**Kick-off: 800 A automatic transfer switch in a wall cabinet**

Hospitals, pumping stations and data rooms with one standby generator need their load moved to it when the utility fails, and back afterwards. We will build 600 a year.

**Electrical**
- 800 A, 480 V, 60 Hz, three phases. The generator's neutral is earthed at the generator, so the neutral must switch too.
- Terminals at most 50 K above a 40 °C room.
- 50 kA available, behind the customer's class L fuses, which let through a 45 kA peak.
- Between phases at the terminals: 25.4 mm through air and 50.8 mm over surfaces, as the standard asks.

**Transfer**
- Start the engine, wait for good voltage, transfer, return, and exercise the set weekly.
- The two sources must never be joined, whatever the controls do.
- Large motors on the load need an adjustable pause on neither source, 1 to 5 s at least. Without the pause, the contacts change over within 0.25 s.
- It must work at 85% voltage and hold its position without power.
- With both sources dead, one person changes over by hand, with at most 200 N.

**Cabinet**
- Indoor, Type 1, on a wall. At most 850 wide, 1900 high and 560 mm deep, handle included, and 145 kg without the customer's cables.
- Each source pole takes three 300 kcmil cables and each load pole two of 600 kcmil, through trade size 4 conduit, with 305 mm of bending room beyond the lugs.
- With the door open, the power contacts must be visible but guarded from the front.

**Cost:** aim for a factory cost of $6,000.

**Means:** we have sheet metal and powder coating, general machining, coil winding, plating, brazing, and assembly with a high-voltage test bay. Regular suppliers cover castings, forgings, plastic and rubber mouldings, extrusions, springs, laminations, sintered parts, circuit boards and catalogue electrics.

---

## What the brief makes hard

Three demands pull against each other: a pause on neither source, no possible joining of the sources, and a position held without power. The fault case sets the contacts. At 45 kA, two blades a pole carry 22.5 kA each. The current pinching into a contact spot pushes each blade off with about 10⁻⁷ × 22,500² × ln 20 = 150 N.

## Two sources, end to end

| Choice | Taken | Alternative | Why it loses |
|---|---|---|---|
| Contacts | a crossbar for each source | one arm thrown between both | has no natural rest on neither source for the pause |
| Layout | sources at opposite ends, load bars beneath | side by side | 8 poles × 95 + 153 for rails and wiring = 913 mm; the limit is 850 |
| Drive | tubular linear induction motor | direct solenoid | 300 N over a 46 mm gap on 20 cm² needs 0.61 T, some 22,000 ampere-turns |
| Drive | the same | gearmotor | 300 N × 0.37 m/s is only 110 W, but its gears need a clutch for hand operation |
| Cabinet sheet | 1.5 mm | 1.9 mm | 5.1 m² × 0.4 mm adds 16 kg, to about 151 kg |

The pole pitch follows from the load lugs: 68 wide plus 25.4 of air makes 93.4, so I take 95. The lugs end 454 mm either side of the switch's middle. In a 1727 mm cabinet that leaves 354 mm above them and 462 below.

## Carrying 800 A to a moving blade

I start from the customary 1.55 A/mm². That asks for 516 mm², so bars are 52 × 10 and each pole has two blades of 10 × 26. Holes raise the density locally, most of all beside the blades' pivots: 800/(2 × 155) = 2.6 A/mm².

A blade has to swing almost 20° with its crossbar. Current through the pivot would depend on a rubbing joint, so braids bypass it: two ropes of 70 mm² a blade. They run at 800/280 = 2.9 A/mm² and rely on the bars for cooling.

Each blade has its own spring, giving about 185 N when closed, 32 mm from the pivot. The tip is at 85 mm, so it gets 70 N. That is too little against 150 N. A laminated steel yoke therefore stands round each pair of blades, and the fault current itself draws the blades' steel keepers down to it. I estimate 320 N a pole at the tips.

The tips open by over 25 mm. The arc runs up a horn into seven steel plates between moulded cheeks. A clear window in the lid shows the tips.

## One rod, two handles, never both closed

The motor's rod moves 46 mm each way from the middle. A pin at each end works in an L slot of a handle. The slot's upright arm swings one handle out while the other pin slides along the level arm and locks its handle open. The middle is the rest on neither source.

Each handle carries a roller on a 55 mm crank. It runs through forked cams on the crossbar and stops 2° past centre, so the closed contacts hold themselves. The fork also pulls the crossbar open, so a handle cannot stand open over closed contacts.

A second interlock doesn't depend on the rod: a bar joins both crossbars. Its slots allow 21 mm. One closed crossbar takes 19, and both would need 33 for their tips just to touch.

Alternate coils form two windings, and a capacitor shifts the phase of one. The pole pitch is 24.5 mm, so the field travels at 2 × 0.0245 × 60 = 2.9 m/s. A reversing contactor selects the direction, and a timer set from 0.4 to 8 s makes the pause. A switch on the timer's board leaves the pause out.

## Making it at 600 a year

| Pieces | Material | Process and what it asks |
|---|---|---|
| Cabinet, door | steel DC01 | laser or punch, bend; reliefs where flanges end |
| Contact blocks, crossbars, chute cheeks | BMC | compression moulding; 0.5° draft, bearings drilled afterwards |
| Handles | SMC | compression moulding; slots milled |
| Terminals, load bars | copper ETP | sawn from flat bar, drilled, tapped |
| Blades | copper ETP | milled from drawn bar |
| Contact tips | AgSnO2 | pressed and sintered, then brazed |
| Lugs | aluminium 6061-T6 | milled from bar or sawn from a profile; bored, then tinned, a finish that isn't in the model yet |
| Frame plates | steel S355 | laser, bend; pivots reamed in a jig |
| Toggle cams | steel 31CrMoV9 | milled, nitrided |
| Shafts | pultruded GRP | sawn and turned; they insulate the poles |
| Motor housing | aluminium 6063-T6 | extrusion, bored |
| Motor yoke, pole discs | mild steel S235 | turned; laser cut |
| Rod | steel core, copper sleeve | turned, ground, bonded |
| Hold-on yokes | electrical steel | stamped laminations, bonded |
| Clear covers, barriers, cable shields, windows, grip guard | polycarbonate V0 | routed from sheet; the guard bent and cemented |

The cost aim settles the covers. At this volume routed flat sheet avoids large mould tools. It also makes me use the same block, crossbar, handle and end cover at both sources.

Bought parts include the lock, contactor, solid-state relay, transformers, fuses, capacitor, meter, clock, switches, plugs, braids, padlocks and fasteners.

## Building it from the back forwards

1. Weld and coat the cabinet.
2. Bolt the conductors to the blocks and the blocks to the base channel.
3. Load springs and blades into the crossbars and bond in their sleeves. Set frame plates and crossbars in place, push the shafts through and bolt down the braids.
4. Add interlock bar, earth strap, motor, handles, rollers and opening springs, then the auxiliary switches and arc chutes.
5. Lift the switch into the cabinet on six studs and fit the clear covers with their barriers and cable shields, then two posts and the grip guard.
6. Hang the wired door and connect three keyed plugs.

## Against the brief

| Target | Verdict |
|---|---|
| 800 A, 480 V, switched neutral | four equal poles; rating to be tested |
| Terminals 50 K | to be tested with the cable shields on; the braids run at the highest density |
| 50 kA, 45 kA peak | to be tested |
| 25.4 mm air | 27 between load lugs, but only 25.8 from load lug to emergency lug; to be measured with cables clamped, as a proud load screw reduces it |
| 50.8 mm over surfaces | to be measured |
| Start, wait for good voltage, return, weekly exercise | provided, though of the generator only the voltage from A to C is watched; to be tested |
| Never joined | contacts: met by geometry, 21 mm of slot against 33; through the old arc, with the timer bypassed: to be tested |
| Pause 1 to 5 s | 0.4 to 8 s by setting; to be tested |
| Change over in 0.25 s | to be tested: 93 mm at 0.8 m/s is 0.12 s with the timer bypassed, where its shortest pause of 0.4 s would make 0.52 s; the old arc then has 2 × 23 mm of stroke, 58 ms at most, and a test must show that it dies before the other tips touch |
| 85% voltage | to be tested, see below |
| Holds without power | 2° past centre; to be tested |
| 200 N by hand | to be tested; estimate 140 N with friction |
| 850 × 1900 × 560 mm | met: 762 × 1727 × 508 over the handle |
| 145 kg | to be tested: the pieces and wiring add up to about 135 kg; weigh the first unit |
| Cables and conduit | lugs met: three bores of 18 or two of 24; conduits: seven openings of 117.5, while one for each parallel set makes eight, so the bottom wall, which has none, needs the eighth, unless the buyer agrees to cut it on site |
| 305 mm bending room | met: 354 at the tighter end |
| Type 1, on a wall | Type 1: to be tested; wall: four feet take M12 bolts, whose anchors must be chosen for the weight with cables |
| Visible, guarded from the front | visible: to be tested; plain opaque lids would hide the tips, so each has a clear window, open 44 × 44 over tips of 20 × 20, and 19 mm between blades and cheek shows the gap; the short-circuit tests must show the windows to survive the arc, and the endurance tests to stay clear of soot; guarded: not yet behind the cables, see below; to be tested with a finger probe round the handles and the cables |
| $6,000 | not costed; shared pieces and routed covers serve it |

Weak spots, all of them still open:
- At 85% voltage a cold motor gives 500 × 0.85² = 361 N. Hot, I estimate 305 N against a closing force of up to 295 with friction. This is the first thing to test.
- The rod has no brake. In the pause it should coast about 12 mm past the middle, and the other source closes at about 23. The coast must be measured, and a brake added if it comes near that.
- By hand the contacts follow the grip without a snap, so hand operation is for dead sources only. A clear guard therefore covers both grips. Its two nuts are blocked by padlocks from the box, one for each supply, and the label lets each come off only once its supply is locked off. Padlocks and label have yet to be added to the model.
- Covers open at the ends would leave the lugs within reach, and on the door the voltmeter's studs and its selector switch's screws carry 480 V. Shields slotted for the cables close the ends toward the front, 18 mm beyond the lugs, and the terminals' temperature must be tested behind them. Behind the source cables the slots stay open, 24 mm wide, as do 40 mm between the base's wall and the shield beside the neutral, or 57 at the normal source's wrench notch. A finger that reaches round there still touches a lug, so no hand belongs behind the cables while a source is live. That is no guard: the shields need rear pieces that close the slots and this gap. A cap covers the studs, and the selector's screws are sunk out of a finger's reach.
- Source lugs are clamped from the side, in 57 mm of room, with a stubby bit socket. Whether it reaches full torque there must be tried on the first unit.

## What release waits for

Guard, shields and cap are there because people open this door on live sources, windows and bypass because the brief demands them. Their tests hold up release: the finger probe, the terminals' temperature, arc and soot at the windows, and the old arc without the pause. So do the shields' rear pieces, the costing and every other change and test left open above.

design.py (build123d, millimetres) builds the pieces and their assembly, and ends with product, the parts list, where each made piece names the folder of its shop programs. Its other words: bodies: what moves as one, the first standing still; joins: how the copies of a body hold; joints: a tree, each at 0 in the pose drawn; stops: copies that meet at the end of a range; loops: pins that close a linkage; followers: pushed along until they touch; springs: their two ends; cables: drawn only; order: each copy with the way it comes from, and how far; show: about six seconds of the product at work; stands: false if it is held, hung or bolted down; mounted: what a wall, door or bench holds; bends: pressed aside as the other moves; yearly: how many are made in a year; spec: the ratings, loads, sizes and flows of such a product; drives: what moves each axis; tools: tool points with their payload; harnesses: wires and cables with their ends, holds and runs, cut to length. Part 1 of 5:

FILE: design.py
"""Automatic transfer switch, 800 A, 480 V, four poles, in a Type 1 cabinet.

 The normal source is at +y, the emergency source and the load at -y."""
from math import acos, atan2, cos, degrees, dist, hypot, radians, sin, tan

from build123d import *


def turned(point, angle, about=(0, 0)):
    """A point given from a pivot, turned about that pivot."""
    c, s = cos(radians(angle)), sin(radians(angle))
    return about[0] + point[0] * c - point[1] * s, about[1] + point[0] * s + point[1] * c


def bearing(start, end):
    return degrees(atan2(end[1] - start[1], end[0] - start[0]))


def spaced(count, pitch):
    return [(k - (count - 1) / 2) * pitch for k in range(count)]


# ---------------------------------------------------------------- Cabinet
WIDTH, HEIGHT, FRONT = 762, 1727, 460
SHEET = 1.5  # 16 gauge, bent at a radius of one thickness
BEND = 2 * SHEET
BEND_RELIEF = BEND + 0.5  # where a flange ends
EDGE_BREAK = 0.3  # brushed onto the cut edges that hands and cables meet
FLANGE, HINGE_FLANGE = 28, 65
FOOT_H, FOOT_D, FOOT_X, FOOT_Y, WALL_BOLT = 5, 36, 288, 747, 13.5
FLOOR = FOOT_H + SHEET
CONDUIT = 117.5  # knockout for trade size 4 conduit, NEMA 250
TOP_HOLES = [(-266 + 155 * k, 135, CONDUIT) for k in range(4)] + [(298, 98, 32)]  # x, z, d
SIDE_HOLES = [(747, 232, CONDUIT), (585, 232, CONDUIT), (-741, 108, CONDUIT), (419, 219, 12),
              (-502, 364, 6), (-595, 285, 6), (-722, 285, 6), (-726, 364, 6)]  # y, z, d
TRIM_LONG, TRIM_DEEP, TRIM_WALL, TRIM_RIB = 360, 10, 1.5, 8
BOTTOM_TRIM_X, SIDE_TRIM_Y = -133, -515
EARTH_LUG = (350, -561)
EARTH_BAR, EARTH_BAR_PITCH, EARTH_WAYS, EARTH_PALM = (-345, -690), 160, 9, 6  # a way for each conduit of the three circuits
WALL_TIES, WALL_EARTH = [(-504, 150), (-590, 150)], (-576, 70)  # studs in the left wall: y, z

# ---------------------------------------------------------------- Hinges, in x and z from the pin, door shut
PIVOT = (-347, 490)
DOOR_OPEN = 165
HINGE_Y = (746, 307, -307, -746)
HINGE_PITCH, HINGE_BOLT_X = 26, 369
KNUCKLE_R, HINGE_PIN = 6, 6
LEAF_LONG, LEAF_WIDE, LEAF_T, LEAF_STUD = 40, 32, 8, 8
FORK_LONG, FORK_FOOT, FORK_GAP, FORK_THREAD = 64, 18, (KNUCKLE_R + 2, LEAF_LONG + 0.5), 14
HINGE_RAIL, HINGE_RAIL_WALL, HINGE_RAIL_R = (20, 10), 1.5, 2  # tube EN 10305-5
HINGE_SLEEVE = (10, 6.6, 9)  # outside, bore, length; it stands proud of the rail

# ---------------------------------------------------------------- Door: x from the hinge edge (negative), z from the inner face
DOOR_W, DOOR_DEEP, DOOR_HINGE_DEEP, DOOR_OVERHANG = 742, 24, 20, 14
DOOR_DRAIN = 2
LATCH = (-685, 0)
CAM_Z = DOOR_DEEP + 0.7  # with the door shut, the tongue clears the back of the cabinet's flange
CAM_T, CAM_PIN, CAM_TONGUE, SPINDLE = 3, (-21, 3), (26, 22, 45), 8  # the tongue: root, tip, reach
LATCH_ROD_D, LATCH_ROD_LONG, LATCH_EYE, LATCH_PIN = 9.5, 829, 7, 6
LATCH_FLAT, LATCH_FLAT_TO, LATCH_POINT = 0.4 * LATCH_ROD_D, 14, 2.5
LATCH_ROD_Z = CAM_Z + CAM_T + LATCH_FLAT / 2 + 0.2
GUIDE_Y, GUIDE_D, GUIDE_W, GUIDE_H, GUIDE_FOOT, GUIDE_THREAD = 800, 36, 22, 42, 5, 16
GUIDE_HOLE = LATCH_ROD_D + 0.7
DEVICE_D, DEVICE_HOLE = 22, 22.5  # 22 mm device in a 22 mm hole
DEVICE_KEY, KEY_PLAY = (3, 12.5), 0.35  # its key's width and reach, for the notch of IEC 60947-5-1
LOCK_FLATS = 20  # quarter-turn lock in a double-D hole
LAMPS, LAMP_BODY = [(-623, 728), (-567, 728)], (31, 27)
TEST_SWITCH, BLANK, SELECTOR = (-601, 334), (-601, 273), (-155, -68)
METER, METER_D, METER_PITCH = (-155, 52), 68, 64
CLOCK, CLOCK_PLATE, CLOCK_PITCH = (-392, 490), (102, 80), 86
CLOCK_STUDS = [(-CLOCK_PITCH / 2, -22), (CLOCK_PITCH / 2, 22)]
TIMER, TIMER_SIZE, TIMER_PITCH, TIMER_Z, TIMER_GAP = (-134, 274), (76, 80), (62, 66), 18.5, 25
CONTROL, CONTROL_SIZE, CONTROL_H, CONTROL_NOTCH = (-192, 617), (202, 278), 95, 21
CONTROL_WALL, CONTROL_DRAFT, CONTROL_MOUTH = 2.5, 1.5, (146, 26)
CONTROL_PITCH = (CONTROL_SIZE[0] - 18, CONTROL_SIZE[1] - 18)
PCB, BOARD_SIZE, BOARD_SHIFT, BOARD_Z = 1.6, (144, 280), -16, 8.5
BOARD_HOLES = [(x, y) for y in (-108, 10, 128) for x in (-64, 64)] + [(0, -114)]
BOARD_STRIP_X, BOARD_STRIP_Y, BOARD_STRIP_SIZE, BOARD_STRIP_PITCH, BOARD_WAYS = 35.5, -132, (14, 70, 12), 7.62, 9
BOARD_STRIP_DECK = 7
STRIP_PINS = [[(s * BOARD_STRIP_X + x, BOARD_STRIP_Y) for x in spaced(BOARD_WAYS, BOARD_STRIP_PITCH)] for s in (-1, 1)]
TIMER_BLOCK, TIMER_BLOCK_SIZE, TIMER_WAYS, TIMER_WAY, TIMER_TRIMMER = (-20, 0), (22, 8, 36.5), 4, 5, (0, 24)
BYPASS, BYPASS_PITCH = (20, 0), 5  # the switch that leaves out the pause, and the pitch of its pins
TIMER_PINS = [(TIMER_BLOCK[0] + x, TIMER_BLOCK[1]) for x in spaced(TIMER_WAYS, TIMER_WAY)]
SOLDER_PIN, SOLDER_HOLE, SOLDER_TAIL = 1, 1.3, PCB + 1.5
SPARE_STUDS = [(-201, 230), (-98, 230), (-201, 150), (-98, 150), (-186, 300),
               (-614, -364), (-528, -364), (-614, -602), (-528, -602), (-361, -826)]
TIE_MOUNTS = [(-574, 645, 180), (-574, 500, 180), (-320, 378, 90), (-50, 300, 180), (-70, -50, 0),
              (-133, -342, 120), (-423, -348, 90), (-294, -338, 90), (-66, -180, 10)]  # x, y, the way the saddle points
TIE_REACH, TIE_H = 14, 6
CHARGER_PLUG = (-487, -468, 30)

# ---------------------------------------------------------------- Accessory panel, from the middle of its base
PANEL, PANEL_SIZE = (-281, -537), (310, 278)
PANEL_LIP = (-130, 140, 10)  # from, to, height
PANEL_STUDS = [(x, y) for x in (-146, 146) for y in (-125, 125)]
BOX_LEFT, BOX_RIGHT, BOX_NEAR, BOX_FAR, BOX_H = -134, 88, -135, 127, 85
BOX_SCREWS = [(78, 102), (78, -102)]
BOX_MOUTH = (-8, 100, 36)  # x, width and height of the way in for the harness
STEP_LEFT, STEP_RIGHT, STEP_HALF, STEP_H, STEP_FOOT = 68, 140, 113, 72, 20
STEP_STUDS = [(x, y) for x in (82, 128) for y in (-123, 123)]
PLUG_X, PLUG_Y, PLUG_SIZE = 112, (11, -36, -83), (22, 28)
PLUG_KEYS, PLUG_KEY = {"Power": -8, "Signal": 0, "Motor": 8}, (3, 1.1)  # where each plug has its rib, and the rib's size
DISCONNECT = (117, 86)
TRANSFORMERS, DIODES = [(-85, 48), (-85, -98)], (122, 48)
SENSORS = [(-97, 103, 0), (-113, -25, 90)]  # x, y, turn
RELAY, RELAY_SIZE, RELAY_PITCH, RELAY_FOOT = (-64, -25), (57.3, 44.5, 23), 47.6, 3.2  # module SSR
CONTACTOR, FUSE_BLOCK = (12, 35), (13, -85)
TRANSFORMER_CORE, TRANSFORMER_PITCH, SENSOR_CORE, SENSOR_PITCH = (66, 30, 57), 80, (42, 15, 37), 54
CONTACTOR_PITCH, FUSES, FUSE_PITCH, FUSE_WAY, DIODES_H = 72, 5, 76, 16, 8
PANEL_EARTH, PANEL_BOND, PANEL_LINK = (78, -100), (132, -60), (132, -44)

# ---------------------------------------------------------------- Power switch: x from pole B, y outward from its middle
SWITCH_AT = (48, 54)
POLE_PITCH = 95
POLES = [POLE_PITCH * k for k in (-1, 0, 1, 2)]  # A, B, C, neutral
BLOCK_X = POLE_PITCH / 2
BAYS = [x - BLOCK_X for x in POLES]
WALLS = [POLE_PITCH * k for k in range(-2, 3)]
SPACER_D, SPACER_BORE, SPACER_H = 20, 10, 12
BASE_Z = FLOOR + SPACER_H
DECK = BASE_Z + SHEET
BASE_LEFT, BASE_RIGHT, BASE_LONG, RAIL_Z, LEFT_RAIL, RIGHT_RAIL = -272, 261, 864, 197, 46, 24
BASE_STUDS = [(x, y) for x, end in ((-205, 412), (243, 395)) for y in (-end, 90, end)]
WALL_TIE_Y, WALL_TIE_Z, BASE_EARTH = (-380, -130, 130), (42, 140), (-235, -392)
DECK_TIE_X, DECK_TIE_Y = (-160, *spaced(2, POLE_PITCH)), 393
TAP_FUSES, TAP_WAYS, FUSE_DECK = (-207, 330), {"normal": 3, "emergency": 5}, 24  # the emergency block takes the load's leads too
RAIL_HOLE = (-260, -420)
LIFTING_HOLES = [(s * 350, 172, 11) for s in (1, -1)]  # y, z, d in both walls, for M10 eye bolts
WRENCH_NOTCH = (137, 17, 70)  # z, depth and height, in the right wall before the normal neutral's lug screws
INSULATOR_SIZE, INSULATOR_T = (510, 368), 0.8
COVER_T, COVER_LEFT, COVER_SEAM, COVER_END = 3, -242, 172, 475
COVER_BOLT_X, END_COVER_BOLT_Y, MID_COVER_BOLT_Y = (-234, 247), (192, 422), 142
COVER_SLOT_W, COVER_SLOT_END, COVER_TONGUE = 15, 248, 206  # the tongue between the slots stops short of the cams' prongs
STRIP_X, STRIP_Y, STRIP_SIZE, STRIP_PITCH, STRIP_WAYS, STRIP_BOLTS = -259, 273, (18, 104, 22), 12.7, 6, 89
STRIP_DECK = 14
BARRIER_T, BARRIER_END, BARRIER_NOTCH = 3, 472, (254, 168)
BARRIER_ARCH = (410, 46)  # over the sensing leads
GUARD_FOOT, GUARD_SLOPE, GUARD_LONG = (231, 169), 52, 33  # closes the way from the cover's slots to the blades
CABLE_SLOTS = (24, 58)  # widths in the cable shields, for a source pole and for a load pole
GRIP_GUARD = (80, 250, 341)  # half its width, half its length, and its top; the grips swing out to 235 and up to 333
GUARD_POST = (12, 165, 156, 7)  # diameter, length, height and bore of the padlock's hole; it leaves 22 for fingers behind a grip
DRAFT = 0.5

# Contact block
BLOCK_REAR, BLOCK_FRONT, BLOCK_TOP, BLOCK_FLOOR = 186, 382, 81, 6
WALL_T, WALL_TOP, RIB_T = 9, 102, 5
BLOCK_FILLET, RIB_FILLET, GROOVE_FILLETS = 2.5, 3, (1, 0.5)  # along the floor; between ribs and bosses; in the barriers' and the cheeks' grooves
BLOCK_HALF = WALLS[-1] + WALL_T / 2
POST_OUT, POST_D, POST_HOLE, BOSS_D = 7, 17, 7, 21
BLOCK_POSTS = [(s * (BLOCK_HALF + POST_OUT), y) for s in (-1, 1) for y in (235, 350)]
BARRIER_GROOVE, CHEEK_GROOVE = (262, 372, 12), (262, 348, 3)  # from, to, depth
INSERTS = {8: (12, 11.2, 15), 5: (8, 7.5, 10), 4: (6.5, 6, 8)}  # by thread: outside, hole, length
BOSS_DEEP = INSERTS[8][2] + 6
HANGERS, HANGER_RIB = (197, 300), (7, 24)  # bosses for the load bars; thickness and depth of the ribs that tie them to the walls
APRON_W, APRON_END = 68, 404  # the floor runs on between each terminal and the bolts of the load lug below it

# Conductors, with bars and blades of 520 mm2 a pole
BAR_W, BAR_T = 52, 10
TERMINAL_FROM, TERMINAL_BOLT, LUG_Y = 279, 335, 377
TERMINAL_TOP = BLOCK_TOP + BAR_T
LOAD_Z, LOAD_LUG_Y = 45.5, 401  # the load lugs end with the source lugs, under the cover and between the barriers
LOAD_BOLTS = {"normal": HANGERS[:1], "emergency": HANGERS}  # a load bar hangs on three bolts, and a fault puts 1.1 kN across the outer one
LOAD_TOP = LOAD_Z + BAR_T
TIP, TIP_T, TIP_REACH = 20, 3, 85
BLADE_T, BLADE_H, BLADE_TAIL, BLADE_BELLY, BLADE_TIP = 10, 26, 24, 18, 9
PAIR_T, PAIR = 2 * BLADE_T, spaced(2, BLADE_T)  # two blades a pole, each on its own spring
SHAFT = (205, TERMINAL_TOP + 2 * TIP_T + BLADE_H / 2)
SHAFT_HOLE = 14
SHAFT_D = SHAFT_HOLE - 0.1
SLEEVE_HOLE, SLEEVE_PLAY, SLEEVE_LONG = 18, 0.05, 63.4  # that of pole B places the frame plates
LOCATOR_LONG, LOCATOR_HEAD = 85.8, 22  # the sleeve of pole A runs between two bearings of the block, with 0.5 of end play

# Braids: two ropes of 70 mm2 lead from each blade to the load bar, so that no current crosses the pivot
ROPE_D, ROPE_PITCH, FERRULE_LONG = 11.5, 12, 10
ROPE_FREE = (126, 131)  # the lower and the upper rope between their ferrules: both stay slack as the blade swings
BRAID_HEAD = (1.1, -BLADE_TAIL, -4)  # outward from a blade's middle
BRAID_FOOT = (13, 35)  # its bolt, from the pole
BRAID_PALM = (22, 6)  # length, thickness

# Hold-on magnet: 45 kA through a pole draws the blades' keepers to the yoke with 320 N at the tips
HOLD_REACH, HOLD_LONG, HOLD_W, HOLD_T = 53, 20, 44, 9.5
HOLD_GAP = 4  # tips that are worn by the whole wipe take 2.9 of it
HOLD_Y, HOLD_Z = SHAFT[0] + HOLD_REACH, BLOCK_TOP + 2
KEEPER_W, KEEPER_T = HOLD_W / 2 - 0.3, 10
SUNK_HEAD = 11.2  # ISO 10642 M5

# Lugs, from the middle of their bolts
LUG_W, LUG_H, LUG_FROM, LUG_TO = 38, 79, 27, 77
LUG_PALM, LUG_PALM_T, LUG_BOLTS, LUG_SOLE, LUG_UNDER = 38, 13, 19, 28, 13
LUG_BORE, LUG_DEEP, LUG_PITCH, LUG_SCREW = 18, 42, 21, 16  # three cables of 300 kcmil
LUG_BORES = [(-6, (LUG_UNDER + LUG_H) / 2 + k * LUG_PITCH) for k in (-1, 0, 1)]
LOAD_LUG_W, LOAD_LUG_H, LOAD_LUG_TO, LOAD_PALM_W, LOAD_PALM_T = 68, 44, 53, 59, 12
LOAD_BEVEL = 8  # keeps 25.4 of air to the emergency lug
LOAD_BORE, LOAD_DEEP, LOAD_PITCH, LOAD_SCREW = 24, 28, 28, 20  # two cables of 600 kcmil
LOAD_SPLAY, LOAD_SEAT = 18, 27  # the screws' lean, and their seats from the bores
LOAD_BORES = [(x, 15.5) for x in spaced(2, LOAD_PITCH)]
LUG_SCREW_Y, LOAD_SCREW_Y = (LUG_FROM + LUG_TO) / 2, LOAD_LUG_TO - LOAD_DEEP / 2
LOAD_SEATS = [Pos(x, LOAD_SCREW_Y, z) * Rot(0, s * LOAD_SPLAY, 0) * Pos(0, 0, LOAD_SEAT) for s, (x, z) in zip((-1, 1), LOAD_BORES)]
LUG_TAP_DEEP = 7
LUG_TAPS = {"Source lug": (-LUG_W / 2, 31.5, 35.5), "Load lug": (LOAD_PALM_W / 2, 20, 6)}  # M4 for a sensing lead

# Crossbar, in y and z from the shaft as the tips touch
CROSSBAR_REAR, CROSSBAR_FRONT, CROSSBAR_UNDER, CROSSBAR_TOP = -22, 41, 18, 32
CROSSBAR_HALF, SPINE_T, SPINE_TOP = 180, 14, 44
EAR_IN, EAR_OUT, EAR_LOW, HORN_T = PAIR_T / 2 + 0.4, 24, -15, 14
HORN, CAM_SEAT = (4, 49), [(CROSSBAR_REAR, 23), (-8, CROSSBAR_TOP)]
FINGER, FINGER_D, FINGER_DEEP = (32, 25), 6, 18
SPRING_Y, SPRING_D, SPRING_WIRE, SPRING_LONG, SPRING_FREE, SPRING_SEAT = 32, 8, 1.6, 26, 32, 12
SPRING_COILS, SEAT_D = 10, 8.5  # 153 N as the tips touch, 185 N closed: 140 N at a pole's two tips
OPENER_X, OPENER_D, OPENER_WIRE, OPENER_POST = 77, 18, 2.5, (70, 153)
OPENER_COILS, OPENER_STRETCH = 28, 35  # 130 N open and 200 N closed

# Handle and toggle, in y and z from the handle's pivot, source open
HANDLE = (128, 158)
SWING, PAST_CENTRE, CRANK, PIN = 30, 2, 55, 10
PIN_PLAY, GROOVE = 0.05, 8
ROLLER_R, ROLLER_BUSH, LOBE_T = 10, (12, 15), 5
NOSE, SHOULDER, NOSE_R = (-8.4, 48), (-7.4, 55.5), 6  # the two rounds of the cam's track, from the shaft as the tips touch
RAMP, RAMP_LONG, DETENT = 54, 27, -12  # its slopes above and below them
TRACK_PLAY, PRONG_T, PRONG_LONG = 0.5, 8, 22  # the prong behind the roller
GRIP, GRIP_D, GRIP_LONG = (14, 160), 30, 66
LEG_IN, LEG_OUT = 21, 31.5
FRAME_X, FRAME_T, FRAME_TOP, FRAME_ARCH, FRAME_SEAT = 32, 3, 173, (136, 140), (57, 110)
STRAP_W, STRAP_T, STRAP_Z, STRAP_SLOT = 32, 2, 157, 4  # 64 mm2 of copper, more than the 1/0 AWG that earths an 800 A circuit
STRAP_Y = spaced(2, STRAP_W / 2)
KNEE_ANGLE = SWING - PAST_CENTRE
KNEE, KNEE_SHUT = (turned((CRANK, 0), angle, HANDLE) for angle in (KNEE_ANGLE, -PAST_CENTRE))

# The crossbar's turn from the touch of the tips: back with the roller on the ramp, and onward with the roller on the nose.
# On the flank between them it turns a third as fast as the handle: 130 N at the grip or 260 N at the rod press the blades home.
FLANK = 90 - bearing(NOSE, SHOULDER)
TRACK, OPEN_FAR, SHUT_FAR, NOSE_FAR = ROLLER_R + NOSE_R, dist(SHAFT, KNEE), dist(SHAFT, KNEE_SHUT), hypot(*NOSE)
LIFT = bearing(SHAFT, KNEE) + RAMP - degrees(acos((turned(SHOULDER, RAMP)[0] - TRACK) / OPEN_FAR))
WIPE = bearing((0, 0), NOSE) - bearing(SHAFT, KNEE_SHUT) + degrees(acos((SHUT_FAR**2 + NOSE_FAR**2 - TRACK**2) / (2 * SHUT_FAR * NOSE_FAR)))
HORN_PIN = turned(HORN, LIFT, SHAFT)
INTERLOCK_X, INTERLOCK_SLIP = POLE_PITCH + 13, 8  # its place, and how far it slides onto its pins
INTERLOCK_W, INTERLOCK_T, INTERLOCK_SLOT = 20, 3, 21  # the slot is little more than one stroke of a crossbar's horn

# Arc chute
CHUTE_FROM, CHUTE_TO, CHUTE_W, CHEEK_T = 252, 358, 68, 3
CHUTE_TOP = RAIL_Z - 0.3
CHEEK_X, CHEEK_HEAD = 29.5, (5.5, 4)
CHUTE_SCREW, CHEEK_FOOT = (38.2, 320), (10, 16, 4)  # x, y; reach, length, height
CHUTE_SIGHT = (281, 44, 4)  # the lid's opening over the tips: middle, width; and the window's overlap
PLATE_FROM, PLATE_TO, PLATE_T, PLATE_TABS, PLATE_TAB = 290, 350, 1.5, (302, 338), 8
PLATE_Z = [108 + 11 * k for k in range(7)]
RUNNER_T = 2

# Linear motor
ROD_Z, ROD_D, MOTOR_R, MOTOR_RIBS = 228, 20, 52, 24
CORE_D, CORE_PLAY, ROD_HALF, DRIVE_Y = 17, 0.05, 154, 166
END_D, END_STUD, END_RELIEF = 36, (10, 16), (7.8, 3)
BUFFER_D, BUFFER_BORE, BUFFER_LONG = 28, ROD_D - 0.4, 15  # meets the bush 2 mm before the stroke ends
MOTOR_HALF = 81.5
COILS, COIL_ROOM, DISC_T, DISC_D, DISC_BORE, YOKE_D = 12, 8.25, 4, 69.8, 21, 76  # the field travels at 3 m/s
HOUSING_BORE, YOKE_LEAD_IN = YOKE_D + 0.2, 0.5
BOBBIN_D, BOBBIN_BORE, BOBBIN_WALL, BOBBIN_FILLET = 68, 29, 1, 0.5
BOBBIN_ROUND = BOBBIN_FILLET + BOBBIN_WALL
BOBBIN_NOTCH, DISC_NOTCH = (28, 12), (25, 20)  # radius of the floor, width: 8 of creepage from winding to steel
COIL_D, COIL_TURNS, COIL_WIRE = 48, 260, 0.425
VOLTS, HERTZ, WINDING_AMPS, MICROFARADS = 480, 60, 13, 70  # 550 V across the capacitor at rest, 570 V at speed
THRUST, ROD_SPEED, STALL = 400, 800, 500  # N at mm/s, and N at rest, of which 360 are left at 85% of the voltage
BUSH_D, BUSH_BORE, BUSH_FLANGE, BUSH_FLANGE_D, BUSH_LONG, BUSH_FLAT = 26, ROD_D + 0.1, 3, 35, 16, 8.5
SHIELD_T, SHIELD_RIM, SHIELD_SEAT, SHIELD_BORE = 3.8, 1.8, 2.8, 24
SHIELD_HOLES = (14, 6)  # for the leads' grommet and the tip of the brush's screw
SHIELD_FITS = (69.95, BUSH_FLANGE_D + 0.04)  # its spigot in the yoke, and its seat for the bush
SHIELD_Y = MOTOR_HALF - BUSH_FLANGE + SHIELD_SEAT - SHIELD_T
STACK = COILS * COIL_ROOM + (COILS + 1) * DISC_T  # 4 shorter than the room between the end shields, for the scatter of its 25 pieces
MOTOR_BOLT_R, MOTOR_THREAD, BRACKET_T = 45, 12, 3
LEAD_X, LEAD_HOLE = -27, 13
MOTOR_FOOT = (47, 99)
MOTOR_NUTS = [(MOTOR_FOOT[0], s * MOTOR_FOOT[1]) for s in (1, -1)]  # in each frame plate
STRAP_NUTS, STRAP_WALL_NUTS = [(MOTOR_FOOT[0], y) for y in STRAP_Y], [(y, STRAP_Z) for y in STRAP_Y]
DRIVE = (DRIVE_Y - HANDLE[0], ROD_Z - HANDLE[1])
STROKE = DRIVE[0] / cos(radians(SWING)) + DRIVE[1] * tan(radians(SWING)) - DRIVE[0]
SLOT_PLAY, LOST_MOTION = 0.3, 1.5
SLOT_LEAD = (3, 14)  # depth, height: a lead at the slot's inner corner, by which the hand draws the rod along
BRUSH_SCREW, BRUSH_T, BRUSH_W, BRUSH_PRESS = (20, 18), 0.5, 7.5, 0.5

# Auxiliary switches, capacitor and motor breaker
AUX_X, AUX_SIZE, AUX_PITCH, AUX_PLUNGER = -169, (17, 49, 24), 25.4, 7
FINGER_SHUT = turned(FINGER, -WIPE, SHAFT)
AUX_Y, AUX_TOP = 246, 125.5  # the finger presses the plunger by 2, and it trips at 0.4
AUX_TRAVEL, AUX_SUNK, AUX_SLOT = 5.5, 8, 4  # each switch is set in its slots to trip as the tips touch
AUX_BOLT_Z = AUX_TOP - 17
AUX_FACE = AUX_X - AUX_SIZE[0] / 2
AUX_FEET = [(AUX_FACE - 18, s * 15) for s in (-1, 1)]
SHELF_Z, SHELF_T, SHELF_BOLTS = 65, 2, [(-20, 172), (20, 172)]
CAPACITOR, CAN_D, CAN_H, BREAKER = (-225, -20), 63, 110, (-232, 32)

UP = (Align.CENTER, Align.CENTER, Align.MIN)
DOWN = (Align.CENTER, Align.CENTER, Align.MAX)


# ================================================================ Sketches that several pieces use
def folded(plane, points, t, radius=None):
    """The section of a bent sheet. The points follow one face, and the metal lies to their left."""
    radius = radius or t
    face = [Vector(*p) for p in points]
    ways = [(b - a).normalized() for a, b in zip(face, face[1:])]
    lefts = [Vector(-w.Y, w.X) for w in ways]
    other = [p + (a + b) * (t / (1 + a.dot(b))) for p, a, b in zip(face, lefts[:1] + lefts, lefts + lefts[-1:])]
    with BuildSketch(plane) as section:
        Polygon(*face, *reversed(other), align=None)
        for k in range(1, len(face) - 1):
            outer, inner = (face[k], other[k]) if ways[k - 1].cross(ways[k]).Z > 0 else (other[k], face[k])
            fillet(section.vertices().sort_by_distance(inner)[0], radius)
            fillet(section.vertices().sort_by_distance(outer)[0], radius + t)
    return section.sketch


def outline(plane, points):
    """A polygon; a corner with a third number is rounded to that radius."""
    if sum(a[0] * b[1] - b[0] * a[1] for a, b in zip(points, points[1:] + points[:1])) < 0:
        points = points[::-1]
    with BuildSketch(plane) as shape:
        Polygon(*[p[:2] for p in points], align=None)
        for p in points:
            if len(p) == 3:
                fillet(shape.vertices().sort_by_distance((*p[:2], 0))[0], p[2])
    return shape.sketch


def circles(plane, centres, d=None):
    """Circles of diameter d, or each of the diameter that follows its centre."""
    with BuildSketch(plane) as shape:
        for centre in centres:
            with Locations(centre[:2]):
                Circle((d or centre[2]) / 2)
    return shape.sketch


def pads(plane, centres, width, height, radius=0):
    with BuildSketch(plane) as shape:
        with Locations(*centres):
            RectangleRounded(width, height, radius) if radius else Rectangle(width, height)
    return shape.sketch


def slots(plane, centres, travel, width, rotation=0):
    with BuildSketch(plane) as shape:
        with Locations(*centres):
            SlotCenterToCenter(travel, width, rotation)
    return shape.sketch


def level(z):
    return Plane.XY.offset(z)


def corners(across, along, about=(0, 0)):
    return [(about[0] + i * across / 2, about[1] + j * along / 2) for i in (-1, 1) for j in (-1, 1)]


def shifted(points, by):
    return [(x + by[0], y + by[1]) for x, y in points]


def sheet_rim(sheet):
    """Both edges of a folded sheet's cut outline."""
    across = lambda edge: abs(edge.length - SHEET) < 0.001
    cuts = sheet.faces().filter_by(lambda face: any(map(across, face.edges())))
    cut_edges = cuts.edges()
    return [edge for face in sheet.faces() if face not in cuts for edge in face.outer_wire().edges() if edge in cut_edges]


def hole_rims(sheet):
    return [edge for edge in sheet.edges() if edge.is_closed]


PITCH = {3: 0.5, 4: 0.7, 5: 0.8, 6: 1, 8: 1.25, 10: 1.5, 16: 2, 20: 2.5}


def tapped(plane, centres, d, deep):
    """The room of blind threads under a plane, with the core hole two pitches deeper."""
    with BuildPart() as holes:
        extrude(circles(plane, centres, d), -deep)
        extrude(circles(plane, centres, d - PITCH[d]), -deep - 2 * PITCH[d])
    return holes.part


THROUGH = dict(amount=HEIGHT, both=True, mode=Mode.SUBTRACT)
HINGE_BOLT_Y = [y + s * HINGE_PITCH / 2 for y in HINGE_Y for s in (1, -1)]
DOOR_STUDS_M5 = shifted(PANEL_STUDS, PANEL) + SPARE_STUDS
DOOR_STUDS_M4 = corners(*CONTROL_PITCH, CONTROL) + shifted(CLOCK_STUDS, CLOCK) + [m[:2] for m in TIE_MOUNTS]
BOARD = (CONTROL[0], CONTROL[1] + BOARD_SHIFT)
UNIT_STUDS = ([(x + s * TRANSFORMER_PITCH / 2, y) for x, y in TRANSFORMERS for s in (-1, 1)]
              + [turned((s * SENSOR_PITCH / 2, 0), turn, (x, y)) for x, y, turn in SENSORS for s in (-1, 1)]
              + [(CONTACTOR[0], CONTACTOR[1] + s * CONTACTOR_PITCH / 2) for s in (-1, 1)]
              + [(FUSE_BLOCK[0], FUSE_BLOCK[1] + s * FUSE_PITCH / 2) for s in (-1, 1)])
RELAY_HOLES = [(x, 0) for x in spaced(2, RELAY_PITCH)]
RELAY_STUDS = shifted(RELAY_HOLES, RELAY)
PANEL_STUDS_M4 = STEP_STUDS + UNIT_STUDS + RELAY_STUDS + [PANEL_EARTH, PANEL_BOND, PANEL_LINK]
COVER_BOLTS = [(x, s * y) for x in COVER_BOLT_X for s in (1, -1) for y in (MID_COVER_BOLT_Y, *END_COVER_BOLT_Y)]
STRIP_SCREWS = [(STRIP_X, s * STRIP_Y + e * STRIP_BOLTS / 2) for s in (1, -1) for e in (1, -1)]
BLOCK_BOLTS = [(BLOCK_X + x, s * y) for x, y in BLOCK_POSTS for s in (1, -1)]
AUX_STUDS = [(x, s * AUX_Y + y) for s in (1, -1) for x, y in AUX_FEET]
FUSE_STUDS = [(TAP_FUSES[0], s * TAP_FUSES[1] + y) for s in (1, -1) for y in spaced(2, FUSE_PITCH)]
DECK_TIES = [(x, s * DECK_TIE_Y) for s in (1, -1) for x in DECK_TIE_X]
EARTH_BAR_STUDS = [(EARTH_BAR[0], EARTH_BAR[1] + y) for y in spaced(2, EARTH_BAR_PITCH)]
LUG_HOLES = corners(LUG_BOLTS, LUG_BOLTS)
INNER_ROW, OUTER_ROW = LUG_HOLES[::2], LUG_HOLES[1::2]
MOTOR_BOLTS = [turned((MOTOR_BOLT_R, 0), 45 + 90 * k) for k in range(4)]


# ================================================================ Cabinet
def make_cabinet_back():
    with BuildPart() as back:
        extrude(pads(level(FOOT_H), [(0, 0)], WIDTH - 2 * SHEET, HEIGHT - 2 * SHEET), SHEET)
        with Locations(*corners(2 * FOOT_X, 2 * FOOT_Y)):  # embossed feet for M12 wall bolts
            Cone(FOOT_D / 2, FOOT_D / 2 + FOOT_H, FOOT_H, align=UP)
            with Locations((0, 0, SHEET)):
                Cone(FOOT_D / 2, FOOT_D / 2 + FOOT_H, FOOT_H, align=UP, mode=Mode.SUBTRACT)
            Hole(WALL_BOLT / 2)
    return back.part


def cabinet_side(hand, flange, holes, brushed):
    """A side wall with its front flange, drilled for the hinges on either hand."""
    x = hand * WIDTH / 2
    with BuildPart() as side:
        extrude(folded(Plane.XZ, [(x, FOOT_H), (x, FRONT), (x - hand * flange, FRONT)][::hand], SHEET), HEIGHT / 2, both=True)
        extrude(circles(Plane.XY, [(hand * HINGE_BOLT_X, y) for y in HINGE_BOLT_Y], 7), **THROUGH)
        if holes:
            extrude(circles(Plane.YZ, holes), **THROUGH)
        if brushed:
            chamfer(sheet_rim(side) + hole_rims(side), EDGE_BREAK)
    return side.part


def make_left_wall(brushed=True):
    return cabinet_side(-1, HINGE_FLANGE, [], brushed)


def make_right_wall(brushed=True):
    return cabinet_side(1, FLANGE, SIDE_HOLES, brushed)


def cabinet_end(hand, holes, brushed):
    """An end wall, whose flange lies between those of the sides."""
    y = hand * HEIGHT / 2
    with BuildPart() as end:
        extrude(folded(Plane.YZ, [(y, FOOT_H), (y, FRONT), (y - hand * FLANGE, FRONT)][::hand], SHEET), WIDTH / 2 - SHEET, both=True)
        for x, flange in ((-WIDTH / 2, HINGE_FLANGE), (WIDTH / 2, FLANGE)):
            extrude(pads(level(FRONT), [(x, y)], 2 * flange, 3 * FLANGE), -BEND_RELIEF, mode=Mode.SUBTRACT)
        if holes:
            extrude(circles(Plane.XZ, holes), **THROUGH)
        if brushed:
            chamfer(sheet_rim(end) + hole_rims(end), EDGE_BREAK)
    return end.part


def make_top_wall(brushed=True):
    return cabinet_end(1, TOP_HOLES, brushed)


def make_bottom_wall(brushed=True):
    return cabinet_end(-1, [], brushed)


def make_hinge_rail():
    """Backs the hinge flange, and takes the moment of the door on its stops to the end walls."""
    (wide, deep), wall = HINGE_RAIL, HINGE_RAIL_WALL
    with BuildPart() as rail:
        with BuildSketch(Plane.XZ):
            RectangleRounded(wide, deep, HINGE_RAIL_R)
            RectangleRounded(wide - 2 * wall, deep - 2 * wall, HINGE_RAIL_R - wall, mode=Mode.SUBTRACT)
        extrude(amount=HEIGHT / 2 - SHEET, both=True)
        for d, depth in ((7, deep), (HINGE_SLEEVE[0] + 0.5, -deep)):
            extrude(circles(Plane.XY, [(0, y) for y in HINGE_BOLT_Y], d), depth, mode=Mode.SUBTRACT)
    return rail.part


def make_hinge_sleeve():
    """Stands in the rail, so that a hinge bolt cannot crush it."""
    return tube(*HINGE_SLEEVE)


def make_hinge_fork():
    """The fixed half. Its sloping top stops the leaf with the door open."""
    left, foot = -WIDTH / 2 - PIVOT[0], FRONT - PIVOT[1]
    stop = lambda x: -x * tan(radians(180 - DOOR_OPEN)) - (LEAF_T - KNUCKLE_R) / cos(radians(180 - DOOR_OPEN))
    eye = KNUCKLE_R - 0.5
    with BuildPart() as fork:
        with BuildSketch(Plane.XZ):
            add(outline(Plane.XY, [(left, foot), (left + FORK_FOOT, foot), (left + FORK_FOOT, -eye), (0, -eye), (0, stop(0)), (left, stop(left), 2)]))
            Circle(eye)
            Circle(HINGE_PIN / 2, mode=Mode.SUBTRACT)
        extrude(amount=FORK_LONG / 2, both=True)
        Box(2 * FORK_GAP[0], FORK_GAP[1], 4 * KNUCKLE_R, mode=Mode.SUBTRACT)
        add(tapped(Plane.YX.offset(-foot), [(s * HINGE_PITCH / 2, -HINGE_BOLT_X - PIVOT[0]) for s in (-1, 1)], 6, FORK_THREAD), mode=Mode.SUBTRACT)
    return fork.part


def make_hinge_leaf():
    with BuildPart() as leaf:
        with BuildSketch(Plane.XZ):
            with Locations((0, -KNUCKLE_R)):
                Rectangle(LEAF_WIDE, LEAF_T, align=Align.MIN)
            Circle(KNUCKLE_R)
            Circle(HINGE_PIN / 2 + 0.1, mode=Mode.SUBTRACT)
        extrude(amount=LEAF_LONG / 2, both=True)
        extrude(circles(Plane.XY, [(LEAF_STUD, s * HINGE_PITCH / 2) for s in (-1, 1)], 6), **THROUGH)
    return leaf.part


# ================================================================ Door and latch
def double_d(plane, d, flats):
    with BuildSketch(plane) as shape:
        Circle(d / 2)
        Rectangle(flats, 2 * d, mode=Mode.INTERSECT)
    return shape.sketch


def device_keys(centres, play=0):
    """The keys that keep 22 mm devices from turning; with play, their notches."""
    wide, reach = (size + play for size in DEVICE_KEY)
    return pads(Plane.XY, shifted(centres, (0, reach / 2)), wide, reach)


def make_door(brushed=True):
    rim, low, half = DOOR_DEEP - SHEET, DOOR_HINGE_DEEP - SHEET, HEIGHT / 2
    with BuildPart() as door:
        extrude(folded(Plane.XZ, [(-DOOR_W, rim), (-DOOR_W, -SHEET), (0, -SHEET), (0, low)], SHEET), half - BEND_RELIEF, both=True)
        extrude(folded(Plane.YZ.offset(-DOOR_W / 2), [(-half, rim), (-half, -SHEET), (half, -SHEET), (half, rim)], SHEET), DOOR_W / 2 - BEND_RELIEF, both=True)
        extrude(outline(Plane.XZ, [(0, low), (-DOOR_OVERHANG, low), (-2 * DOOR_OVERHANG, rim), (0, rim)]), **THROUGH)  # swings clear of the cabinet
        with Locations((0, 0, -SHEET), (-DOOR_W, 0, -SHEET)):
            Box(2 * BEND_RELIEF, DOOR_DRAIN, 2 * BEND_RELIEF, mode=Mode.SUBTRACT)  # a drain in each long fold
        extrude(circles(Plane.XY, [(-DOOR_OVERHANG - LEAF_STUD, y) for y in HINGE_BOLT_Y], 7), **THROUGH)
        extrude(double_d(Plane.XY.shift_origin((*LATCH, 0)), DEVICE_HOLE, LOCK_FLATS + KEY_PLAY), **THROUGH)
        extrude(circles(Plane.XY, [TEST_SWITCH, BLANK, SELECTOR], DEVICE_HOLE), **THROUGH)
        extrude(device_keys([TEST_SWITCH, SELECTOR], KEY_PLAY), **THROUGH)
        extrude(circles(Plane.XY, [(*METER, METER_D + 1)] + [(*p, 3.4) for p in corners(METER_PITCH, METER_PITCH, METER)]), **THROUGH)
        extrude(pads(Plane.XY, LAMPS, LAMP_BODY[0] + 0.2, LAMP_BODY[1] + 0.2), **THROUGH)
        extrude(circles(Plane.XY, [(LATCH[0], s * GUIDE_Y) for s in (1, -1)], 6), **THROUGH)  # self-clinching studs and standoffs
        extrude(circles(Plane.XY, DOOR_STUDS_M5, 5), **THROUGH)
        extrude(circles(Plane.XY, DOOR_STUDS_M4, 4), **THROUGH)
        extrude(circles(Plane.XY, shifted(BOARD_HOLES, BOARD) + corners(*TIMER_PITCH, TIMER), 4.2), **THROUGH)
        if brushed:
            chamfer(sheet_rim(door), EDGE_BREAK)
    return door.part


def make_latch_cam():
    root, tip, reach = CAM_TONGUE
    side = [(root / 2, 0), (root / 2, -reach / 2, 20), (tip / 2, -reach, 4)]
    with BuildPart() as cam:
        with BuildSketch():
            SlotCenterPoint((0, 0), CAM_PIN, 2 * LATCH_EYE)
            Circle(root / 2)
            add(outline(Plane.XY, side + [(-p[0], *p[1:]) for p in side[::-1]]))
            Rectangle(SPINDLE + 0.2, SPINDLE + 0.2, mode=Mode.SUBTRACT)  # 8 mm square spindle
        extrude(amount=CAM_T)
        extrude(circles(Plane.XY, [CAM_PIN, turned(CAM_PIN, 180)], LATCH_PIN + 0.2), **THROUGH)
    return cam.part


def make_latch_rod():
    """Along y from its eye, which is hammered flat and trimmed."""
    flat_to, wide = LATCH_FLAT_TO, 1.96 * LATCH_ROD_D
    round_from = flat_to + 1.2 * LATCH_ROD_D
    flat = pads(Plane.XZ.offset(-flat_to), [(0, 0)], wide, LATCH_FLAT)
    full = circles(Plane.XZ.offset(-round_from), [(0, 0)], LATCH_ROD_D)
    with BuildPart() as rod:
        extrude(full, round_from - LATCH_ROD_LONG)
        chamfer(rod.edges().sort_by(Axis.Y)[-1], LATCH_POINT)
        loft([flat.face(), full.face()])
        extrude(flat, flat_to + 2 * LATCH_EYE)
        with BuildSketch():
            SlotCenterPoint((0, LATCH_ROD_LONG / 2), (0, 0), 2 * LATCH_EYE)
        extrude(amount=LATCH_ROD_D, both=True, mode=Mode.INTERSECT)
        Hole(LATCH_PIN / 2 + 0.1)
    return rod.part


def make_rod_guide():
    with BuildPart() as guide:
        Cylinder(GUIDE_D / 2, GUIDE_FOOT, align=UP)
        extrude(pads(Plane.XY, [(0, 0)], GUIDE_W, GUIDE_W, 3), GUIDE_H)
        chamfer(guide.edges().group_by(Axis.Z)[-1], 1)
        extrude(circles(Plane.XZ, [(0, LATCH_ROD_Z)], GUIDE_HOLE), **THROUGH)
        add(tapped(Plane.YX, [(0, 0)], 6, GUIDE_THREAD), mode=Mode.SUBTRACT)
    return guide.part


CLIPS = {4: (9, 0.7), 8: (16, 1), 10: (20, 1.2)}  # DIN 6799 by groove: outside, thickness


def clevis_pin(d, grip, groove):
    """The head bears on z = 0, and a DIN 6799 clip sits at the end of the grip."""
    width = CLIPS[groove][1] + 0.05
    with BuildPart() as pin:
        Cylinder((d - PIN_PLAY) / 2, grip + width + 2, align=DOWN)
        Cylinder(d / 2 + 2, 2.5, align=UP)
        chamfer(pin.edges().group_by(Axis.Z)[0] + pin.edges().group_by(Axis.Z)[-1], 0.5)
        revolve(pads(Plane.XZ, [(groove / 2 + 1, -grip - width / 2)], 2, width), Axis.Z, mode=Mode.SUBTRACT)
    return pin.part


LATCH_GRIP, LOBE_GRIP, KNEE_GRIP = LATCH_FLAT + CAM_T + 0.4, HORN_T + 2 * LOBE_T + 0.4, 2 * (FRAME_X + FRAME_T) + 0.6


def make_latch_pin():
    return clevis_pin(LATCH_PIN, LATCH_GRIP, 4)


# ================================================================ Controls on the door
def control_plan(wall, z):
    """The control cover's outline at a height, notched at the corners for its nuts."""
    inset = wall + z * tan(radians(CONTROL_DRAFT))
    x, y = CONTROL_SIZE[0] / 2 - inset, CONTROL_SIZE[1] / 2 - inset
    corner = [(x, y - CONTROL_NOTCH, 8 - inset), (x - CONTROL_NOTCH, y - CONTROL_NOTCH, 11 + inset), (x - CONTROL_NOTCH, y, 8 - inset)]
    return outline(level(z), [(i * a, j * b, r) for i, j in ((1, 1), (-1, 1), (-1, -1), (1, -1)) for a, b, r in corner[::i * j]]).face()


def control_mouth():
    wide, high = CONTROL_MOUTH
    with BuildPart() as mouth:
        extrude(outline(Plane.XZ.offset(CONTROL_SIZE[1] / 2), [(-wide / 2, 0), (wide / 2, 0), (wide / 2 - 1.5, high), (1.5 - wide / 2, high)]), 2 * CONTROL_WALL, both=True)
    return mouth.part


def control_room():
    """The inside of the control cover, with the mouth for the wires."""
    with BuildPart() as room:
        add(control_mouth())
        loft([control_plan(0, 0), control_plan(0, CONTROL_H)], ruled=True, mode=Mode.INTERSECT)
        loft([control_plan(CONTROL_WALL, 0), control_plan(CONTROL_WALL, CONTROL_H - CONTROL_WALL)], ruled=True)
        fillet(room.edges().group_by(Axis.Z)[-1], 4.5 - CONTROL_WALL)
    return room.part


def make_control_cover():
    with BuildPart() as cover:
        loft([control_plan(0, 0), control_plan(0, CONTROL_H)], ruled=True)
        fillet(cover.edges().group_by(Axis.Z)[-1], 4.5)
        extrude(pads(Plane.XY, corners(CONTROL_SIZE[0] - 26, CONTROL_SIZE[1] - 26), 24, 24, 5), CONTROL_WALL, taper=CONTROL_DRAFT)
        add(control_room(), mode=Mode.SUBTRACT)
        extrude(circles(Plane.XY, corners(*CONTROL_PITCH), 5), CONTROL_WALL, mode=Mode.SUBTRACT)
    return cover.part


def plate(size, t, holes, d, radius=2):
    with BuildPart() as flat:
        extrude(pads(Plane.XY, [(0, 0)], *size, radius), t)
        extrude(circles(Plane.XY, holes, d), **THROUGH)
    return flat.part


def make_control_board():
    return plate(BOARD_SIZE, PCB, [(*p, 3.2) for p in BOARD_HOLES] + [(*p, SOLDER_HOLE) for pins in STRIP_PINS for p in pins], None)


def make_timer_board():
    pins = TIMER_PINS + corners(BYPASS_PITCH, BYPASS_PITCH, BYPASS)
    return plate(TIMER_SIZE, PCB, [(*p, 3.2) for p in corners(*TIMER_PITCH)] + [(*p, SOLDER_HOLE) for p in pins], None)


def make_timer_plate():
    with BuildPart() as face:
        add(plate(TIMER_SIZE, SHEET, [(*p, 3.4) for p in corners(*TIMER_PITCH)] + [(*TIMER_TRIMMER, 7), (*BYPASS, 7)], None))
        extrude(pads(Plane.XY, [TIMER_BLOCK], TIMER_BLOCK_SIZE[0] + 1.5, TIMER_BLOCK_SIZE[1] + 1.5), **THROUGH)
    return face.part


def make_clock_plate():
    return plate(CLOCK_PLATE, SHEET, CLOCK_STUDS, 4.5)


def make_accessory_base(brushed=True):
    (start, end, high), edge = PANEL_LIP, -PANEL_SIZE[1] / 2
    holes = [(*p, 6) for p in PANEL_STUDS] + [(*DIODES, 5)] + [(*p, 4) for p in PANEL_STUDS_M4]
    with BuildPart() as base:
        add(plate(PANEL_SIZE, SHEET, holes, None))
        extrude(folded(Plane.YZ.offset(start), [(edge - BEND, high), (edge - BEND, 0), (edge + BEND, 0)], SHEET), end - start)
        extrude(slots(Plane.XY, [(start - SHEET / 2, edge), (end + SHEET / 2, edge)], 2, SHEET, 90), **THROUGH)  # bend reliefs
        if brushed:
            chamfer(sheet_rim(base), EDGE_BREAK)
    return base.part


def make_socket_bracket(brushed=True):
    foot = STEP_HALF + STEP_FOOT
    section = [(foot, 2 * SHEET), (STEP_HALF, 2 * SHEET), (STEP_HALF, STEP_H), (-STEP_HALF, STEP_H), (-STEP_HALF, 2 * SHEET), (-foot, 2 * SHEET)]
    with BuildPart() as bracket:
        extrude(folded(Plane.YZ.offset(STEP_LEFT), section, SHEET), STEP_RIGHT - STEP_LEFT)
        extrude(pads(Plane.XY, [(PLUG_X, y) for y in PLUG_Y], PLUG_SIZE[0] + 0.2, PLUG_SIZE[1] + 0.2), **THROUGH)
        extrude(circles(Plane.XY, [(*DISCONNECT, 12.3)] + [(*p, 5.4) for p in BOX_SCREWS] + [(*p, 5) for p in STEP_STUDS]), **THROUGH)
        if brushed:
            chamfer(sheet_rim(bracket), EDGE_BREAK)
    return bracket.part


def make_accessory_cover(brushed=True):
    """A top with two end walls, and a flanged wall on the side away from the plugs."""
    edge = -PANEL_SIZE[0] / 2
    with BuildPart() as cover:
        across = [(BOX_RIGHT, BOX_H), (BOX_LEFT, BOX_H), (BOX_LEFT, 2 * SHEET), (edge, 2 * SHEET)]
        extrude(folded(Plane.XZ.offset(BEND_RELIEF - BOX_FAR), across, SHEET), BOX_FAR - BOX_NEAR - 2 * BEND_RELIEF)
        along = [(BOX_FAR, 10), (BOX_FAR, BOX_H), (BOX_NEAR, BOX_H), (BOX_NEAR, 10)]
        extrude(folded(Plane.YZ.offset(BOX_LEFT + BEND_RELIEF), along, SHEET), BOX_RIGHT - BOX_LEFT - BEND_RELIEF)
        extrude(pads(Plane.XZ.offset(-BOX_FAR), [(BOX_MOUTH[0], 0)], BOX_MOUTH[1], 2 * BOX_MOUTH[2], 8), BEND, both=True, mode=Mode.SUBTRACT)
        extrude(circles(Plane.XY, [(*p, 6) for p in PANEL_STUDS[:2]] + [(*p, 5) for p in BOX_SCREWS]), **THROUGH)
        if brushed:
            chamfer(sheet_rim(cover), EDGE_BREAK)
    return cover.part


# ================================================================ Switch base, blocks and conductors
def tube(outside, bore, long):
    with BuildPart() as ring:
        Cylinder(outside / 2, long, align=UP)
        Hole(bore / 2)
    return ring.part


def make_base_spacer():
    return tube(SPACER_D, SPACER_BORE, SPACER_H)


def make_switch_base():
    section = [(BASE_LEFT + LEFT_RAIL, RAIL_Z), (BASE_LEFT, RAIL_Z), (BASE_LEFT, BASE_Z),
               (BASE_RIGHT, BASE_Z), (BASE_RIGHT, RAIL_Z), (BASE_RIGHT - RIGHT_RAIL, RAIL_Z)]
    with BuildPart() as base:
        extrude(folded(Plane.XZ, section, SHEET), BASE_LONG / 2, both=True)
        deck_holes = [(*p, 10) for p in BASE_STUDS] + [(*p, 8.7) for p in BLOCK_BOLTS] + [(*p, 5) for p in AUX_STUDS + [BASE_EARTH]]
        deck_holes += [(*p, 4) for p in FUSE_STUDS] + [(*p, 6) for p in DECK_TIES]
        extrude(circles(level(BASE_Z), deck_holes), SHEET, mode=Mode.SUBTRACT)
        # windows keep the deck away from the bolts under the load bars
        extrude(pads(level(BASE_Z), [(BLOCK_X, s * 293) for s in (1, -1)], 350, 174, 12), SHEET, mode=Mode.SUBTRACT)
        extrude(pads(level(BASE_Z), [(22, 0)], 400, 340, 12), SHEET, mode=Mode.SUBTRACT)
        extrude(circles(level(RAIL_Z), [(*p, 6.4) for p in COVER_BOLTS] + [(*p, 5.4) for p in STRIP_SCREWS + [RAIL_HOLE]]), -SHEET, mode=Mode.SUBTRACT)
        wall_holes = [(*p, 6.6) for p in SHELF_BOLTS] + [(s * SHAFT[0], SHAFT[1], SHAFT_HOLE + 3) for s in (1, -1)]  # the shafts pass here
        wall_holes += [(y, WALL_TIE_Z[1] + e * 6, 6) for y in WALL_TIE_Y for e in (1, -1)]  # for cable ties
        wall_holes += [(y, WALL_TIE_Z[0], 6) for y in WALL_TIE_Y]  # for tie mounts
        extrude(circles(Plane.YZ.offset(BASE_LEFT), wall_holes), SHEET, mode=Mode.SUBTRACT)
        extrude(circles(Plane.YZ.offset(BASE_RIGHT), STRAP_WALL_NUTS, 8.7), -SHEET, mode=Mode.SUBTRACT)
        extrude(circles(Plane.YZ, LIFTING_HOLES), **THROUGH)
        z, deep, high = WRENCH_NOTCH
        extrude(pads(Plane.YZ.offset(BASE_RIGHT), [(BASE_LONG / 2, z)], 2 * deep, high, 12), -SHEET, mode=Mode.SUBTRACT)
    return base.part


def make_deck_insulator():
    return plate(INSULATOR_SIZE, INSULATOR_T, BASE_STUDS, 20)


BLOCK_INSERTS = [p for x in BAYS for p in [(x, TERMINAL_BOLT)] + shifted(INNER_ROW, (x, LUG_Y))]
CHUTE_INSERTS = [(x + s * CHUTE_SCREW[0], CHUTE_SCREW[1]) for x in BAYS for s in (-1, 1)]

BLOCK_MIDDLE, BLOCK_LONG = (BLOCK_REAR + BLOCK_FRONT) / 2, BLOCK_FRONT - BLOCK_REAR
YOKE_SEATS, HANGER_BOSSES = [(x, HOLD_Y) for x in BAYS], [(x, y) for x in BAYS for y in HANGERS]


def upright(edges):
    return edges.filter_by(lambda edge: abs((edge % 0.5).Z) > 0.9)


def lying_at(edges, z):
    return edges.filter_by_position(Axis.Z, z - 0.01, z + 0.01)


def block_plan(plane):
    aprons = [(x + s * APRON_W / 2, y, BLOCK_FILLET) for x in BAYS for s, y in ((-1, BLOCK_FRONT), (-1, APRON_END), (1, APRON_END), (1, BLOCK_FRONT))]
    return outline(plane, [(-BLOCK_HALF, BLOCK_REAR), (-BLOCK_HALF, BLOCK_FRONT), *aprons, (BLOCK_HALF, BLOCK_FRONT), (BLOCK_HALF, BLOCK_REAR)])


def block_underside():
    """The contact block's floor with its ribs, bosses and posts, all blended. It lies upside down on the parting."""
    lug_y, outer_rib, high = LUG_Y - LUG_BOLTS / 2, BLOCK_HALF - RIB_T / 2, BLOCK_TOP - DECK
    with BuildPart() as under:
        extrude(pads(Plane.XY, [(x, BLOCK_MIDDLE) for x in (-outer_rib, *WALLS[1:-1], outer_rib)], RIB_T, BLOCK_LONG - 2), high)
        for sketch, deep in ((pads(Plane.XY, [(0, lug_y)], 2 * outer_rib, RIB_T - 1), BOSS_DEEP - 3),
                             (pads(Plane.XY, [(0, y) for y in HANGERS], 2 * outer_rib, HANGER_RIB[0]), HANGER_RIB[1]),
                             (slots(Plane.XY, [(x, CHUTE_SCREW[1]) for x in WALLS], POLE_PITCH - 2 * CHUTE_SCREW[0], 15), BLOCK_FLOOR + 8),
                             (pads(Plane.XY, [(x, lug_y) for x in BAYS], LUG_BOLTS + BOSS_D, BOSS_D, 5), BOSS_DEEP),
                             (circles(Plane.XY, HANGER_BOSSES, BOSS_D), BLOCK_TOP - LOAD_TOP)):
            extrude(sketch, deep)
            fillet(upright(under.edges(Select.NEW)), RIB_FILLET)
        draft(under.solid().faces().filter_by(Plane.XY, reverse=True), Plane.XY, DRAFT)
        extrude(circles(Plane.XY, [(x, TERMINAL_BOLT) for x in BAYS], BOSS_D), BOSS_DEEP, taper=DRAFT)
        extrude(circles(Plane.XY, YOKE_SEATS, 16), BLOCK_FLOOR + 8, taper=DRAFT)
        extrude(pads(Plane.XY, [(0, BLOCK_MIDDLE)], 3 * BLOCK_HALF, 2 * BLOCK_LONG), BLOCK_FLOOR)
        fillet(lying_at(under.edges(Select.NEW), BLOCK_FLOOR), BLOCK_FILLET)
        extrude(block_plan(Plane.XY), high, taper=DRAFT, mode=Mode.INTERSECT)
        extrude(circles(Plane.XY, BLOCK_POSTS, POST_D), high, taper=DRAFT)
        fillet(upright(under.edges(Select.NEW)), RIB_FILLET)
    return under.part
